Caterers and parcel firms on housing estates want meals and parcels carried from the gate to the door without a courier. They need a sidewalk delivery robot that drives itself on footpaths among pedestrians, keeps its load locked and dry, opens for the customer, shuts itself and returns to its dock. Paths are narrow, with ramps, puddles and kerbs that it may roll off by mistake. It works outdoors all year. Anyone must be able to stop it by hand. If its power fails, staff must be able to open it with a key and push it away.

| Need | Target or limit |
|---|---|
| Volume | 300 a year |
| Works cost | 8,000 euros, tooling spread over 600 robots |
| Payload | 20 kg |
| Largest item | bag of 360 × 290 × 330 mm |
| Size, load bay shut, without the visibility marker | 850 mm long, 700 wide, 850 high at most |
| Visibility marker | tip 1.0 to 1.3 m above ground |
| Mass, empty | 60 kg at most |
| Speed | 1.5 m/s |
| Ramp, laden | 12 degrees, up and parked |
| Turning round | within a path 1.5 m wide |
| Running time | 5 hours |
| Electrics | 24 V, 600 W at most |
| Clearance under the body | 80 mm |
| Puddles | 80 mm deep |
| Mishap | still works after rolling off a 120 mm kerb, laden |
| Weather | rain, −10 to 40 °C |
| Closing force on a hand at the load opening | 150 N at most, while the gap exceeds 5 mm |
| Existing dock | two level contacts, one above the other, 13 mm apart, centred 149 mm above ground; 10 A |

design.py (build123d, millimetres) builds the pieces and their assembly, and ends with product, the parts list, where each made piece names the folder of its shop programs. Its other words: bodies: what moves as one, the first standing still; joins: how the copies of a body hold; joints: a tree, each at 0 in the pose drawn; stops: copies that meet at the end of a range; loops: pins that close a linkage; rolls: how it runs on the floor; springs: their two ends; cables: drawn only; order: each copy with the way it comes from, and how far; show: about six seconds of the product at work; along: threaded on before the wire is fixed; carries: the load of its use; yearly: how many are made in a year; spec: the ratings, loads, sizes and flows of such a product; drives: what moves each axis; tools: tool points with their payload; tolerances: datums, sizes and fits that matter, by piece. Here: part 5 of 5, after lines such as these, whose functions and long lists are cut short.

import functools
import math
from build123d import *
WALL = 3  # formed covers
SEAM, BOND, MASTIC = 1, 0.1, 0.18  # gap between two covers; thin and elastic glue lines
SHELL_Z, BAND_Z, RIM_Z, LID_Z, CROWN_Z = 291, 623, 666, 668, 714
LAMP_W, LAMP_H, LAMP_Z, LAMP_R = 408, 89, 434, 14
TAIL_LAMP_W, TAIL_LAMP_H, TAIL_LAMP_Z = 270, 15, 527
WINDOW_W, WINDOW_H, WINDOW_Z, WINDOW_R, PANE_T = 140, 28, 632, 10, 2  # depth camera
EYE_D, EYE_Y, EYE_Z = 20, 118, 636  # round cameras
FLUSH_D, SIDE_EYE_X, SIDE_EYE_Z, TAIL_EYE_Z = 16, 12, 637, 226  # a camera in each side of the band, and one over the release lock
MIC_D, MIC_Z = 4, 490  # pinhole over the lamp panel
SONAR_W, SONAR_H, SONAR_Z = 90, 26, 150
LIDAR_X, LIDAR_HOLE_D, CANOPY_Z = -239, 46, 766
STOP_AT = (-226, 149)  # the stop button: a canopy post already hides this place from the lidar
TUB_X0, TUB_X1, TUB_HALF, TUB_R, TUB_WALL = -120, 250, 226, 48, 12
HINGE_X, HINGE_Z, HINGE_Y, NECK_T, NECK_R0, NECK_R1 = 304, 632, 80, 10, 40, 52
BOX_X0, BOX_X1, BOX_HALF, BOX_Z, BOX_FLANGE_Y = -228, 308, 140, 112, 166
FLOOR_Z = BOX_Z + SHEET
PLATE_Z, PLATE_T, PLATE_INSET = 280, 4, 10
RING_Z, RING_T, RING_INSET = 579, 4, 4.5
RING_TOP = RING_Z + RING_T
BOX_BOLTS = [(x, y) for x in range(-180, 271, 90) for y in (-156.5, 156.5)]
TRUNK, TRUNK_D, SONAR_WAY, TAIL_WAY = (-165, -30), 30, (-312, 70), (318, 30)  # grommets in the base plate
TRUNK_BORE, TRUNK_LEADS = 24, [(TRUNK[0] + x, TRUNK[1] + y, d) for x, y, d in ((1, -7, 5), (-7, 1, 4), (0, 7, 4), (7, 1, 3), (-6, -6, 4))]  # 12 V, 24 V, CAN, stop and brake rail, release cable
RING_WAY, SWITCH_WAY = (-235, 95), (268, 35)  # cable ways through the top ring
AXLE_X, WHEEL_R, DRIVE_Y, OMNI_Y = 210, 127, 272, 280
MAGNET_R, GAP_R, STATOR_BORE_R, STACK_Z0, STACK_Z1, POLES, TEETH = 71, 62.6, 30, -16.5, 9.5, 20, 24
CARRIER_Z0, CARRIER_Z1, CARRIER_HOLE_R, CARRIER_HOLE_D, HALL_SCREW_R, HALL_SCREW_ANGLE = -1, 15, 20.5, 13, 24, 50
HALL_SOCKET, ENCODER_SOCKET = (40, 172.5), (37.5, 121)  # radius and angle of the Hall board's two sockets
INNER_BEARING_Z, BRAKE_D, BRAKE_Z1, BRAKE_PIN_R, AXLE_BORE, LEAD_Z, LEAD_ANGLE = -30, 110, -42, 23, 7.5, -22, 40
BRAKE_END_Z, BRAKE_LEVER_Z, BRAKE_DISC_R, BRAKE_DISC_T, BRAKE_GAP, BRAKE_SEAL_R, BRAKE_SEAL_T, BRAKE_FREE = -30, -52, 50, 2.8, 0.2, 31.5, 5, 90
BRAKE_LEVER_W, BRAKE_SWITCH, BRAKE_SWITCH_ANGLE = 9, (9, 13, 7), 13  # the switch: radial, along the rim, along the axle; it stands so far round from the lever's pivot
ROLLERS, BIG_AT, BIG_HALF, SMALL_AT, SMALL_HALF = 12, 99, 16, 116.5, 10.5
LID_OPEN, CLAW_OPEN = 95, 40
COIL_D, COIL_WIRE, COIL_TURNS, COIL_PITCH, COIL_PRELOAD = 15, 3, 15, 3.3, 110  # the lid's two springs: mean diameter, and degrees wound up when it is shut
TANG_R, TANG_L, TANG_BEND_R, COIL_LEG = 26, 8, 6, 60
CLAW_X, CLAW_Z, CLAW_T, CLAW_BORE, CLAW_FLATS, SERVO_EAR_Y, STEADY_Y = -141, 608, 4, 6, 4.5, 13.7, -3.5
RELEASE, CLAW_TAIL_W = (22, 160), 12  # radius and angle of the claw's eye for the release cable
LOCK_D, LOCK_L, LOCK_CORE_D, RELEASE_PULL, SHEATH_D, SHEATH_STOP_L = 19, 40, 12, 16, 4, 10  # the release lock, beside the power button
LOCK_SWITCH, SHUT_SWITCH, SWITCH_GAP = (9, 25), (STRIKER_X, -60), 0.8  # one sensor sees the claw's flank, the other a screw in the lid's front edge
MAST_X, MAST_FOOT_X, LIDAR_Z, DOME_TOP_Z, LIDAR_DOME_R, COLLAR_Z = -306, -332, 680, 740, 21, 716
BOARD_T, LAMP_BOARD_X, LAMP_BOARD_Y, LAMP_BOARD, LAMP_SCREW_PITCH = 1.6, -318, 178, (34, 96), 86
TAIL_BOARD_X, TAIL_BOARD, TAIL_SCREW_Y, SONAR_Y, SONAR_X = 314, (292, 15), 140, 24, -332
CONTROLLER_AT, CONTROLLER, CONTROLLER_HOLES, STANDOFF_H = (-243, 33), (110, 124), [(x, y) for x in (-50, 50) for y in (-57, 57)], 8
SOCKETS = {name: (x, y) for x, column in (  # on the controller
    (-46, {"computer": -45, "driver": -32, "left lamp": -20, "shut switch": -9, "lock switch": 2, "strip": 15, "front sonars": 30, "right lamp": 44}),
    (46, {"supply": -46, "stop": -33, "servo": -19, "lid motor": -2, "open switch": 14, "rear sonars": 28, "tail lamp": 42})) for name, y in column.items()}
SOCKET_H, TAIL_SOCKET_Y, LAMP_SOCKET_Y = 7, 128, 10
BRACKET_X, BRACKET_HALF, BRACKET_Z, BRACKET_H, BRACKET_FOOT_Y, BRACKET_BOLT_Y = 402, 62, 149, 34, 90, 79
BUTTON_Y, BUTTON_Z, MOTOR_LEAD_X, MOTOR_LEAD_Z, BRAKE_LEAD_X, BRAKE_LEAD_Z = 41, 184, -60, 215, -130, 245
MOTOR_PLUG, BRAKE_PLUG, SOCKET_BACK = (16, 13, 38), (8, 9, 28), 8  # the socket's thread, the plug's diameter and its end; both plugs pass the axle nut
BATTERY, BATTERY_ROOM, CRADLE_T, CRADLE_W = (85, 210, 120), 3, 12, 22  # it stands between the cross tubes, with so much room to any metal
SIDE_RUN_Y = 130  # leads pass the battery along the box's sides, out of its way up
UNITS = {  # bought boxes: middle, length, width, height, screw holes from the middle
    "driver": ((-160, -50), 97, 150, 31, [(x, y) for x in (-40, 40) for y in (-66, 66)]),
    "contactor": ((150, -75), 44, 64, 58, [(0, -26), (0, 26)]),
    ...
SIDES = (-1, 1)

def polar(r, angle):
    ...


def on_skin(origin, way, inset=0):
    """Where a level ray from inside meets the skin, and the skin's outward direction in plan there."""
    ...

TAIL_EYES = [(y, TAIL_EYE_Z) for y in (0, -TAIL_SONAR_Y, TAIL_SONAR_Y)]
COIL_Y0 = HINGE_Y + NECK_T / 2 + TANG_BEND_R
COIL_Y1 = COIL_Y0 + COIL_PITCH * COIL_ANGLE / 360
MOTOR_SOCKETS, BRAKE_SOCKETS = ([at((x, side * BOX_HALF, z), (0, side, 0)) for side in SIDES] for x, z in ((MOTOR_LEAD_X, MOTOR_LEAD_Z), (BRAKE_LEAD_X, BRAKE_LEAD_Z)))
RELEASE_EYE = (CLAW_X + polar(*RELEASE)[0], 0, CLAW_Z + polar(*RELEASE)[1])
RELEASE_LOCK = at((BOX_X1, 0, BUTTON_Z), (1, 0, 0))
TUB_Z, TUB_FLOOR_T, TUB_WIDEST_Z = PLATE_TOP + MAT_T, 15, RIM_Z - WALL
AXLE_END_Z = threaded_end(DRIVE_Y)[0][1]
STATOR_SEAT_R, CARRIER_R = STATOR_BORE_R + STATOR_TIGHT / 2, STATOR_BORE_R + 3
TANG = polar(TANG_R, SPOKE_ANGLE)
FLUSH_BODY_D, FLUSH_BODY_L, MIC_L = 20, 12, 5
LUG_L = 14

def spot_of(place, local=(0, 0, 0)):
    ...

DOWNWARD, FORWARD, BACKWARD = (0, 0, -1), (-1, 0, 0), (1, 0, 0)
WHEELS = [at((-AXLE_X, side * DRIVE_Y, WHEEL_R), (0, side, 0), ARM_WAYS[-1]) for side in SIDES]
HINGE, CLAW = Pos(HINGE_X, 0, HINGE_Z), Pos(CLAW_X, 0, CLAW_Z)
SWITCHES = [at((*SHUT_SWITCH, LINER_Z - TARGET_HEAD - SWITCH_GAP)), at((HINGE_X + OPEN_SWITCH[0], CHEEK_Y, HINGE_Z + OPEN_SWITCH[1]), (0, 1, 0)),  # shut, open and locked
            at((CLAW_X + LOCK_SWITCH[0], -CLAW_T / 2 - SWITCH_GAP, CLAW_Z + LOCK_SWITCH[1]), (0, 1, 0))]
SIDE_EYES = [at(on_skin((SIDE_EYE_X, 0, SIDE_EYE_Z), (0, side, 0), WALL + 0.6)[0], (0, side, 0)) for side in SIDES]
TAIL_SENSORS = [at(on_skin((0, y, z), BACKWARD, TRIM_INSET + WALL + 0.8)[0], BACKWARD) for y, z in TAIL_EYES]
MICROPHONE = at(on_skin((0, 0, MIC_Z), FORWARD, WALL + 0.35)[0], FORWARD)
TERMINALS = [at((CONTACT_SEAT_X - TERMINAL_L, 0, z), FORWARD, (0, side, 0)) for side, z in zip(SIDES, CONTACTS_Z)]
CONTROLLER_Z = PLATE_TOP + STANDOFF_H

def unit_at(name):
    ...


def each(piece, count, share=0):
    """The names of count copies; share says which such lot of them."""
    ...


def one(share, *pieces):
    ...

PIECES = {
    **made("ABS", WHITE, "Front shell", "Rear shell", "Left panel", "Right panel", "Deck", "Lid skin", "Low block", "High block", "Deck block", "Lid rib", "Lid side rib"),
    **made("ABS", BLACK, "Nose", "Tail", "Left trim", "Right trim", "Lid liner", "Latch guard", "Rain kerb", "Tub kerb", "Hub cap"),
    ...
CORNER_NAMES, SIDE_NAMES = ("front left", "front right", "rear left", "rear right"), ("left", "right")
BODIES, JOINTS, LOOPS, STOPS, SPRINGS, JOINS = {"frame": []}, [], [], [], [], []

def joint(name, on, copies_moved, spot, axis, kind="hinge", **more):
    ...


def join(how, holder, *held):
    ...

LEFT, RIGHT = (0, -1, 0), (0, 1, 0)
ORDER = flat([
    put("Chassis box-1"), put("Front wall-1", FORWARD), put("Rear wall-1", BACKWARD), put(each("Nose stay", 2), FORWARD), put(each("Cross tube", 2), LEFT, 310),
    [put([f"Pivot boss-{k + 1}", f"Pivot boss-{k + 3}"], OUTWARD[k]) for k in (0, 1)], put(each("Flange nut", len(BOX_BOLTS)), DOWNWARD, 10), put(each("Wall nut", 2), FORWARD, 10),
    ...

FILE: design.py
joint("lid", "frame", ["Lid gearmotor shaft-1", "Lid liner-1", "Lid seal-1", "Lid pad-1", "Lid skin-1", "Striker-1", "Striker bar-1", "Target screw-1", *each("Striker nut", 4), *each("Lid screw", 4), *each("Shoe screw", 4), *each("Spar screw", 4),
                       *[copy for piece in ("Hinge shaft", "Shaft set screw", "Hinge arm", "Hinge pin", "Lid shoe", "Lid spar", "Lid rib", "Lid side rib") for copy in each(piece, 2)]], HINGE.position, (0, 1, 0), range=[0, LID_OPEN], after={"latch": CLAW_OPEN})
STOPS += [{"joint": "lid", "at": 0, "between": ["Lid liner-1", "Lid buffer-1"]}, {"joint": "lid", "at": LID_OPEN, "between": ["Hinge arm-1", "Lid stop pin-1"]}]
SPRINGS += [{"copy": f"{name.title()} lid spring-1", "from": ["frame", spot_of(HINGE, (COIL_D / 2, side * COIL_Y1, -COIL_LEG))], "to": ["lid", spot_of(HINGE, (TANG[0], side * (COIL_Y0 - TANG_BEND_R - TANG_L), TANG[1]))]}
            for name, side in zip(SIDE_NAMES, SIDES)]
joint("release", "frame", ["Release core-1"], RELEASE_LOCK.position, BACKWARD, "slide", range=[0, RELEASE_PULL], holds_by=["Release lock-1", "Release core-1"])
STOPS += [{"joint": "release", "at": end, "between": ["Release core-1", "Release lock-1"]} for end in (0, RELEASE_PULL)]
joint("latch", "frame", one(0, "Latch servo shaft", "Claw", "Claw washer", "Claw screw"), CLAW.position, (0, -1, 0), range=[0, CLAW_OPEN])
join("weld", "Chassis box-1", "Front wall-1", "Rear wall-1", *each("Cross tube", 2))
join("weld", "Front wall-1", *each("Nose stay", 2))
join("press", "Chassis box-1", *each("Flange nut", len(BOX_BOLTS)))
join("glue", "Base plate-1", "Chassis box-1", "Front wall-1", "Rear wall-1")  # only a sealant against the wheels' spray: the screws carry the load
join("glue", "Rear wall-1", "Rear bracket-1")  # its feet are bedded on the same sealant
join("glue", "Chassis box-1", "Battery cradle-1")
join("glue", "Base plate-1", "Floor mat-1")  # on a bead of non-setting butyl, from which it peels for service
join("glue", "Trunk grommet-1", "Trunk sealant-1")
join("rests", "Floor mat-1", "Tub-1")
join("press", "Rear wall-1", *each("Wall nut", 2))
join("glue", "Base plate-1", "Dam-1")
join("glue", "Bay sealant-1", "Base plate-1", "Nose-1", "Left trim-1", "Right trim-1")  # it only seals, and lets the covers come off
join("glue", "Lens sealant-1", "Rear shell-1", "Tail lens-1")
join("glue", "Contact block-1", *each("Charging contact", 2))
join("snap", "Base plate-1", "Trunk grommet-1", *each("Sonar lead grommet", 2))
join("snap", "Top ring-1", "Switch lead grommet-1")
join("glue", "Battery strap-1", "Battery pad-1")
join("glue", "Front shell-1", "Left lamp-1", "Right lamp-1", "Lamp panel-1", "Microphone-1")
join("glue", "Lamp panel-1", "Left lamp-1", "Right lamp-1")
join("glue", "Nose-1", "Sonar bezel-1")
join("glue", "Sonar bezel-1", *each("Sonar", 2))
join("glue", "Rear shell-1", "Tail lens-1")
join("glue", "Tail-1", *each("Rear sonar", 2), "Flush camera-3")
join("glue", "Band-1", "Camera pane-1", "Light strip-1", "Latch guard-1", "Rain kerb-1", "Tub kerb-1", *each("Flush camera", 2))
join("glue", "Seam sealant-1", "Band-1", "Front shell-1", "Rear shell-1", "Left panel-1", "Right panel-1")  # it only seals, and lets the covers come off
join("glue", "Latch guard-1", *each("Lid buffer", 2))
join("glue", "Deck-1", "Lidar collar-1", "Lidar seal-1", "Stop button-1", *each("Deck block", 4))  # the button is bedded on sealant, and held by its nut
join("press", "Canopy-1", *each("Canopy post", 3))
join("glue", "Lid liner-1", "Lid seal-1", "Lid pad-1", *each("Lid rib", 2), *each("Lid side rib", 2))
join("glue", "Lid skin-1", *each("Lid rib", 2), *each("Lid side rib", 2))
join("glue", "Flag ferrule-1", "Flag mount-1", "Flag rod-1")
join("glue", "Flag rod-1", "Pennant-1")
for boss, pin in zip(each("Pivot boss", 4), each("Pivot pin", 4)):
    join("glue", boss, pin)  # retaining compound, which also seals the bore
for k in (1, 2):
    join("weld", f"Cross tube-{k}", *each("Pivot boss", 2, k - 1))
    join("press", f"Hinge cheek-{k}", f"Hinge bush-{k}", f"Lid stop pin-{k}")
    join("press", f"Hinge arm-{k}", f"Hinge pin-{k}")
    join("press", f"Motor socket-{k}", f"Motor plug-{k}")
    join("press", f"Brake socket-{k}", f"Brake plug-{k}")


def run(d, *corners, body="frame", place=Location()):
    """Points and directions along straight runs, with bends of three and a half diameters' radius."""
    path = [Vector(spot_of(place, c)) for c in corners]
    ways = [(b - a).normalized() for a, b in zip(path, path[1:])]
    spots = [(path[0], ways[0])]
    for corner_at, before, after in zip(path[1:], ways, ways[1:]):
        reach = 3.5 * d * math.tan(math.radians(before.get_angle(after)) / 2)
        spots += [(corner_at - before * reach, before), (corner_at + after * reach, after)]
    return [[body, [round(v, 2) for v in spot], [round(v, 4) for v in way]] for spot, way in spots + [(path[-1], ways[-1])]]


def cable(d, *corners, finish="black rubber", **more):
    return {"d": d, "finish": finish, "through": run(d, *corners, **more)}


def from_socket(name, height, aside=0):
    """A lead rises from a socket of the controller."""
    x, y = (a + b for a, b in zip(CONTROLLER_AT, SOCKETS[name]))
    return (x, y + aside, CONTROLLER_Z + BOARD_T + SOCKET_H), (x, y + aside, height)


def face_of(name, side):
    """The coordinate of a bought box's face."""
    (x, y), length, width, height, _ = UNITS[name]
    return {"front": x - length / 2, "rear": x + length / 2, "left": y - width / 2, "right": y + width / 2, "top": unit_at(name).position.Z + height}[side]


def wheel_leads(k):
    """Motor and brake lead hang in slack loops between the swinging arm and their plugs: a wheel comes off with its nut and two plugs."""
    side, arm, hub, end = SIDES[k], f"{CORNER_NAMES[k]} arm", WHEELS[k], AXLE_END_Z - 18
    bend = LEAD_Z + CARRIER_HOLE_R / math.tan(math.radians(LEAD_ANGLE))
    motor = run(6, (-CARRIER_HOLE_R, 0, CARRIER_Z1), (-CARRIER_HOLE_R, 0, bend), (0.6, 0, LEAD_Z), (0, 0, AXLE_END_Z + 14), body=arm, place=hub)
    motor += run(5, (0, 0, AXLE_END_Z), (0, 0, end), (-40, 0, end), body=arm, place=hub)[1:]
    bow, inside = side * (BOX_HALF + MOTOR_PLUG[2] + 25), side * (BOX_HALF - SOCKET_BACK)
    motor += run(6, (-100, bow, MOTOR_LEAD_Z), (MOTOR_LEAD_X, bow, MOTOR_LEAD_Z), spot_of(MOTOR_SOCKETS[k], (0, 0, MOTOR_PLUG[2])))
    brake = run(4, *[(x - AXLE_X, side * 220, WHEEL_R + z) for x, z in (polar(BRAKE_D / 2, 50), polar(BRAKE_D / 2 + 10, 50))], body=arm)
    brake += run(4, *[spot_of(BRAKE_SOCKETS[k], (0, 0, BRAKE_PLUG[2] + more)) for more in (4, 0)])
    way, over, low, socket = polar(CARRIER_HOLE_R, 300), CARRIER_Z1 + 2.4, BRAKE_LEAD_Z - 1.5, polar(*ENCODER_SOCKET)
    rim = [(*polar(BRAKE_D / 2 + 1.5, side * angle), BRAKE_LEVER_Z + 9) for angle in range(BRAKE_SWITCH_ANGLE + 7, 131, 11)]
    inlet = (-125, -45 + 45 * side)
    return [{"d": 6, "finish": "black rubber", "through": motor}, {"d": 4, "finish": "black rubber", "through": brake},
            cable(2, *rim, (*polar(BRAKE_D / 2 + 3, side * 139), BRAKE_LEVER_Z + 1.5), body=arm, place=hub),  # the brake's switch, into the brake's lead
            cable(6, (MOTOR_LEAD_X, inside, MOTOR_LEAD_Z), (MOTOR_LEAD_X, side * 100, MOTOR_LEAD_Z), (*inlet, MOTOR_LEAD_Z), (*inlet, DRIVER_TOP)),
            cable(2, (BRAKE_LEAD_X - 1.5, inside, low), (BRAKE_LEAD_X - 1.5, side * 120, low), (-185, side * 110, 225), (-195, -50 + 45 * side, 225), (-195, -50 + 45 * side, DRIVER_TOP)),
            cable(1.5, (25, 8, over), (25, socket[1], over), (*socket, over), body=arm, place=hub),  # encoder
            cable(1.5, (*polar(52, HALL_SOCKET[1]), STACK_Z1), (*polar(48, HALL_SOCKET[1]), over), (*polar(*HALL_SOCKET), over), body=arm, place=hub),  # Hall latches
            cable(2, (-18, -3, -5), (-12, -19, -10), (*way, -10), (*way, over), (*polar(38, 300), over), (*polar(46, 300), STACK_Z1 + 6), finish="copper", body=arm, place=hub)]  # phases


def from_stop(x):
    """A lead leaves the stop button's flank under the deck, and passes over the rain kerb and beside the lidar into the front bay."""
    return (x, STOP_AT[1] - 11.5, 684), (x, 45, 684), (x, 45, 562)


def past_battery(side, z):
    """From the rear bay into the front bay, along a side of the box."""
    return [(x, side * SIDE_RUN_Y, z) for x in (85, -85)]


def through_trunk(k, *heights):
    return [(*TRUNK_LEADS[k][:2], z) for z in heights]


def to_the_rear(name, z, x, aside=0):
    """Along the right side, between tub and panel, into the rear bay."""
    start, top = from_socket(name, z, aside)
    return start, top, (top[0] + aside, 235, z), (x, 235, z)


def from_the_tail(k, z):
    """From a sensor in the tail, up through the base plate."""
    x, y, top = spot_of(TAIL_SENSORS[k], (0, 0, 4 - FLUSH_BODY_L))[0], TAIL_EYES[k][0], TAIL_EYE_Z + FLUSH_BODY_D / 2
    way = [a + b for a, b in zip(TAIL_WAY, polar(2, (180, 300, 60)[k]))]
    return (x, y, top), (x, y, top + (14, 26, 14)[k]), (*way, PLATE_Z - (20, 14, 20)[k]), (*way, z)


DRIVER_TOP, FUSES_TOP, CONTACTOR_TOP, CONVERTER_TOP, STABILISER_TOP = (face_of(name, "top") for name in ("driver", "fuses", "contactor", "converter", "stabiliser"))
FUSES_X, COMPUTER_X, COMPUTER_Y, PORT_HEIGHT, RED = face_of("fuses", "rear"), face_of("computer", "rear"), face_of("computer", "right"), 325, "#b8261c plastic"
BATTERY_TOP, SPEAKER_WAY, SOCKET_BACK_Y = FLOOR_Z + BATTERY[2], (SONAR_WAY[0], SONAR_WAY[1] - 2), BOX_HALF - SOCKET_BACK
SWITCH_ENDS = [spot_of(switch, (0, 0, -24)) for switch in SWITCHES]
SIDE_EYE_ENDS = [spot_of(Pos(-FLUSH_BODY_D / 2, 0, 0) * eye, (0, 0, -FLUSH_BODY_L / 2)) for eye in SIDE_EYES]
LUG_ENDS = [spot_of(lug, (LUG_L, 0, 2)) for lug in TERMINALS]
STRIP_END = on_skin((-245, 0, RIM_Z - 9.5), LEFT, WALL + BOND + 1.5)[0]

# Battery, 25.2 V 40 A: to the fuse box; the power button wakes its protection board; the charging contacts feed it through 10 A
#   and a diode, so that they are dead off the dock. It is unplugged and lifted out from above, under tub and mat.
# Drive rail, 21 to 29.4 V, 40 A: fuse box, contactor, motor driver. Each motor lead has three phases (1.5 mm2, 15 A) and seven cores
#   to the Hall board: 5 V, earth, three Hall latches and the encoder's A and B.
# 12 V 8 A: converter to computer, which feeds router and lidar, and from 5 V the six cameras, microphone and speaker.
# 24 V 3 A, steady at any charge: stabiliser to controller board (logic, lamps, light strip, the three limit switches; sonars from its 5 V)
#   and, through the board, to both contacts of the stop button. CAN joins controller, motor driver and computer.
# Stop rail, 24 V 1.6 A, behind the first contact: on the controller the lid's H-bridge and the latch servo's own 5 V 2 A; and, through the left
#   and then the right brake's switch, the contactor's coil. So the motors get no power while a lever holds a brake off.
# Brake rail, 24 V 1.5 A, behind the second contact: the plus of both brake coils, whose minus the driver switches.
#   So the button cuts all four drives, and the brakes fall within 0.1 s, whatever the rolling motors feed back into the driver.
# The contactor's and the brakes' coils each have a freewheel diode built in, cathode to plus: it spares the contacts, the controller and the driver's outputs.
# Lid: springs carry all but 1.1 N m of its weight. The controller reads the motor's current and encoder, and reverses at 2 N m over what the lid needs to move.
#   Closing, that is 2 + 1.1 N m: 58 N at the tub's rear rim, and 96 N with one spring broken. Only the last 4 mm of the front edge (0.5 mm at the rear rim)
#   get full torque, for the seal. The robot leaves when the shut and the lock switch both answer.
# Without power: the levers free the brakes. The key frees the release lock's core, whose cable opens the claw, and 25 N lift the lid against the clutch.
# A lead with several cores is drawn as one cord. The plugs inside the covers are left out, and so is the release cable's loop through the claw's eye,
#   which is long enough to let the servo work alone
CABLES = [
    cable(8, (0, 58, BATTERY_TOP), (0, 58, 264), (140, 58, 264), (140, 58, FUSES_TOP), finish=RED),
    cable(8, (160, 25, FUSES_TOP), (160, 25, 215), (160, -58, 215), (160, -58, CONTACTOR_TOP), finish=RED),
    cable(8, (140, -92, CONTACTOR_TOP), (140, -92, 238), *past_battery(-1, 238), (-150, -75, 238), (-150, -75, DRIVER_TOP), finish=RED),
    cable(5, (135, 88, FUSES_TOP), (135, 88, 184), *past_battery(1, 184), (-188, 95, 184), (-188, 95, CONVERTER_TOP), finish=RED),
    *[cable(2.5, end, (end[0], side * 25, end[2]), (372, side * 25, end[2]), (355, side * 1.5, BRACKET_Z), (340, side * 1.5, BRACKET_Z), finish=finish) for side, end, finish in zip(SIDES, LUG_ENDS, ("black rubber", RED))],
    cable(8, (340, 0, BRACKET_Z), (268, 0, BRACKET_Z), (268, 75, 135), (face_of("diode", "rear"), 75, 135)),  # both cores in one round sheath, on which the gland seals
    cable(5, (face_of("diode", "front"), 75, 133), (FUSES_X, 75, 133), finish=RED),
    cable(4, (160, 88, FUSES_TOP), (160, 88, 194), *past_battery(1, 194), (-130, 80, 194), (-130, 80, STABILISER_TOP), finish=RED),
    cable(3, *from_stop(-229), *from_socket("stop", 500)[::-1], finish=RED),  # 24 V to the button, and the stop rail back
    cable(3, *from_stop(-223), *through_trunk(3, 500, 262), *[(BRAKE_LEAD_X + 1.5, -y, BRAKE_LEAD_Z + 1.5) for y in (108, SOCKET_BACK_Y)], finish=RED),  # stop and brake rail to the left brake
    cable(2.5, *[(x, side * y, BRAKE_LEAD_Z + 1.5) for side in SIDES for x, y in ((BRAKE_LEAD_X - 1.5, SOCKET_BACK_Y), (BRAKE_LEAD_X - 1.5, 120), (-215, 110))[::-side]], finish=RED),  # both rails, from the left brake to the right
    cable(2, *[(BRAKE_LEAD_X + 1.5, y, BRAKE_LEAD_Z - 1.5) for y in (SOCKET_BACK_Y, 118)], *past_battery(1, 250)[::-1], (185, 100, 250), (185, -85, 200), (160, -85, 200), (160, -85, CONTACTOR_TOP), finish=RED),
    cable(2, (face_of("contactor", "rear"), -60, 135), (190, -60, 135), (190, 25, 135), (FUSES_X, 25, 135)),  # the coil's earth
    cable(4, (BOX_X1 - 32, BUTTON_Y, BUTTON_Z), (255, BUTTON_Y, BUTTON_Z), (200, 82, 260), (0, 82, 260), (0, 82, BATTERY_TOP)),
    *wheel_leads(0), *wheel_leads(1),
    cable(5, (-175, 55, CONVERTER_TOP), (-175, 55, 205), *through_trunk(0, 205, 320), (TRUNK_LEADS[0][0], -82, 320), (COMPUTER_X, -82, 320)),
    cable(4, *from_socket("supply", 345), *through_trunk(1, 345, 232), (-182, 10, 232), (-140, 55, 232), (-140, 55, STABILISER_TOP), finish=RED),
    cable(4, *from_socket("driver", 335), *through_trunk(2, 335, 240), (-145, -23, 215), (-145, -23, DRIVER_TOP)),
    cable(4, *from_socket("computer", PORT_HEIGHT), (from_socket("computer", 0)[0][0], COMPUTER_Y, PORT_HEIGHT)),
    cable(5, (COMPUTER_X, -105, 300), (-138, -105, 300), (-138, 150, 300), (face_of("router", "rear"), 150, 300)),
    cable(6, (COMPUTER_X, -130, PORT_HEIGHT), (-165, -130, PORT_HEIGHT), (-165, -130, 480), (-215, -70, 540), (-215, -70, 610), (-172, -38, 652), (-172, 0, LIDAR_Z + 14), (LIDAR_X + 41, 0, LIDAR_Z + 14)),
    cable(4, (MAST_X, 0, WINDOW_Z), (-270, 0, WINDOW_Z), (-255, -60, 610), (-255, -60, 420), (-255, -25, 390), (-255, -25, PORT_HEIGHT), (-255, COMPUTER_Y, PORT_HEIGHT)),
    *[cable(4, (MAST_X, side * EYE_Y, EYE_Z), (-265, side * EYE_Y, EYE_Z), (-265, side * EYE_Y, 470), (x, -25, 410), (x, -25, PORT_HEIGHT), (x, COMPUTER_Y, PORT_HEIGHT)) for side, x in zip(SIDES, (-240, -225))],
    cable(3, (-297, COMPUTER_Y, 308), (-297, -20, 308), (SPEAKER_WAY[0], 30, 308), (*SPEAKER_WAY, 308), (*SPEAKER_WAY, 265), (SPEAKER_WAY[0], face_of("speaker", "right"), 265)),
    cable(3, *from_socket("servo", 500), (-205, 60, 560), (-205, 60, CLAW_Z), (-190, 36, CLAW_Z), (CLAW_X - 30.3, 36, CLAW_Z)),
    cable(3, *from_socket("strip", 520), (STRIP_END.X, -130, 560), (STRIP_END.X, -130, STRIP_END.Z), tuple(STRIP_END)),
    *[cable(3, *from_socket(f"{name} lamp", LAMP_Z), (-278, side * LAMP_BOARD_Y - LAMP_SOCKET_Y, LAMP_Z), (LAMP_BOARD_X + BOARD_T + SOCKET_H, side * LAMP_BOARD_Y - LAMP_SOCKET_Y, LAMP_Z))
      for name, side in zip(SIDE_NAMES, SIDES)],
    *[cable(3, *from_socket("front sonars", 325, 2 * side), *[(SONAR_WAY[0] + 1.7 * side, SONAR_WAY[1] + 1, z) for z in (325, 230)], (-290, side * SONAR_Y, 180), (-290, side * SONAR_Y, SONAR_Z),
            (SONAR_X + 14, side * SONAR_Y, SONAR_Z)) for side in SIDES],
    *[cable(2.5, *to_the_rear("rear sonars", z, 250, aside), (250, 90, z), *from_the_tail(k, z)[::-1]) for k, z, aside in ((1, 322, -2), (2, 316, 2))],
    cable(3, *from_the_tail(0, 315), (250, -90, 315), (250, -235, 315), (-180, -235, 315), (-180, -160, 315), (COMPUTER_X, -160, 315)),
    *[cable(3, end, (-170, *end[1:]), (-235, side * 140, end[2]), (-235, side * 140, 560), (x, -200, 470), (x, -200, PORT_HEIGHT), (x, face_of("computer", "left"), PORT_HEIGHT))
      for side, end, x in zip(SIDES, SIDE_EYE_ENDS, (-245, -225))],
    cable(3, spot_of(MICROPHONE, (0, 0, -MIC_L)), (-325, 0, MIC_Z), (-325, -100, 400), (-325, -100, PORT_HEIGHT), (face_of("computer", "front"), -100, PORT_HEIGHT)),  # core and screen
    cable(4, *to_the_rear("lid motor", 365, 264), (264, 50, 365), (HINGE_X, 0, 365), (HINGE_X, 0, HINGE_Z - 92)),
    cable(2.5, *to_the_rear("open switch", 345, 256), (256, SWITCH_WAY[1], 345), (*SWITCH_WAY, 450), (*SWITCH_WAY, SWITCH_ENDS[1][2]), (SWITCH_ENDS[1][0], SWITCH_WAY[1], SWITCH_ENDS[1][2]), SWITCH_ENDS[1]),
    cable(2.5, *from_socket("shut switch", 500), (-200, -110, 560), (-200, -110, 625), (*SHUT_SWITCH, 625), SWITCH_ENDS[0]),
    cable(2.5, *from_socket("lock switch", 510), (-198, -48, 560), (-198, -48, 610), (SWITCH_ENDS[2][0], -42, SWITCH_ENDS[2][2]), SWITCH_ENDS[2]),
    {"d": SHEATH_D, "finish": "black rubber", "through": run(2 * SHEATH_D, spot_of(RELEASE_LOCK, (0, 0, -LOCK_L)), (215, 0, BUTTON_Z), (190, -30, 249), *past_battery(-1, 249), *through_trunk(4, 249, 400),
                                                             (*RELEASE_EYE[:2], RING_Z - 60), (*RELEASE_EYE[:2], RING_Z - SHEATH_STOP_L))},
    {"d": 1.5, "finish": "stainless steel", "through": [["latch", spot_of(Pos(RELEASE_EYE), (0, 0, -CLAW_TAIL_W / 2)), DOWNWARD], *run(1.5, (*RELEASE_EYE[:2], RING_TOP), (*RELEASE_EYE[:2], RING_Z - 2))]},
    cable(3, *to_the_rear("tail lamp", 335, 252), (252, TAIL_SOCKET_Y, 335), (252, TAIL_SOCKET_Y, TAIL_LAMP_Z), (TAIL_BOARD_X - BOARD_T - SOCKET_H, TAIL_SOCKET_Y, TAIL_LAMP_Z)),
]
PAYLOAD = 20
product = {
    "name": "Sidewalk delivery robot",
    "yearly": 300,
    "pieces": PIECES,
    "bodies": BODIES,
    "joins": JOINS,
    "joints": JOINTS,
    "loops": LOOPS,
    "stops": STOPS,
    "springs": SPRINGS,
    "drives": [*[{"joint": f"{name} wheel", "by": one(k, "Stator", "Magnet ring"), "rated": 12, "peak": 25, "speed": 900, "brake": True} for k, name in enumerate(SIDE_NAMES)],
               {"joint": "lid", "by": ["Lid gearmotor-1", "Lid gearmotor shaft-1"], "rated": 7, "peak": 10, "speed": 30},
               {"joint": "latch", "by": ["Latch servo-1", "Latch servo shaft-1"], "rated": 0.7, "peak": 2, "speed": 350}],
    "tools": [{"on": "Tub-1", "at": [(TUB_X0 + TUB_X1) / 2, 0, TUB_Z + TUB_FLOOR_T], "payload_kg": PAYLOAD}],
    "rolls": {"along": list(FORWARD), "wheels": [*[[f"{name} wheel", f"Tyre-{k + 1}"] for k, name in enumerate(SIDE_NAMES)],
                                                 *[[f"{name} omni wheel", *each("Roller tread", ROLLERS, k), *each("Small roller", ROLLERS, k)] for k, name in enumerate(SIDE_NAMES)]]},
    "cables": CABLES,
    "order": ORDER,
    "show": [{"move": {"roll": 600}, "seconds": 1.2}, {"light": True, "seconds": 0.2}, {"move": {"latch": CLAW_OPEN}, "seconds": 0.3}, {"move": {"lid": LID_OPEN}, "seconds": 3.2},
             {"move": {"lid": 0}, "seconds": 3.2}, {"move": {"latch": 0}, "seconds": 0.3}],
    "tolerances": {"Stator carrier": {"features": [{"at": [STATOR_SEAT_R, 0, (STACK_Z0 + STACK_Z1) / 2], "size": "h7"}]}},
    "carries": [{"on": ["Tub-1"], "newtons": round(PAYLOAD * 9.81)}],
    "spec": {"grams": 45000, "volts": 24, "watts": 600, "run_hours": 5},
}
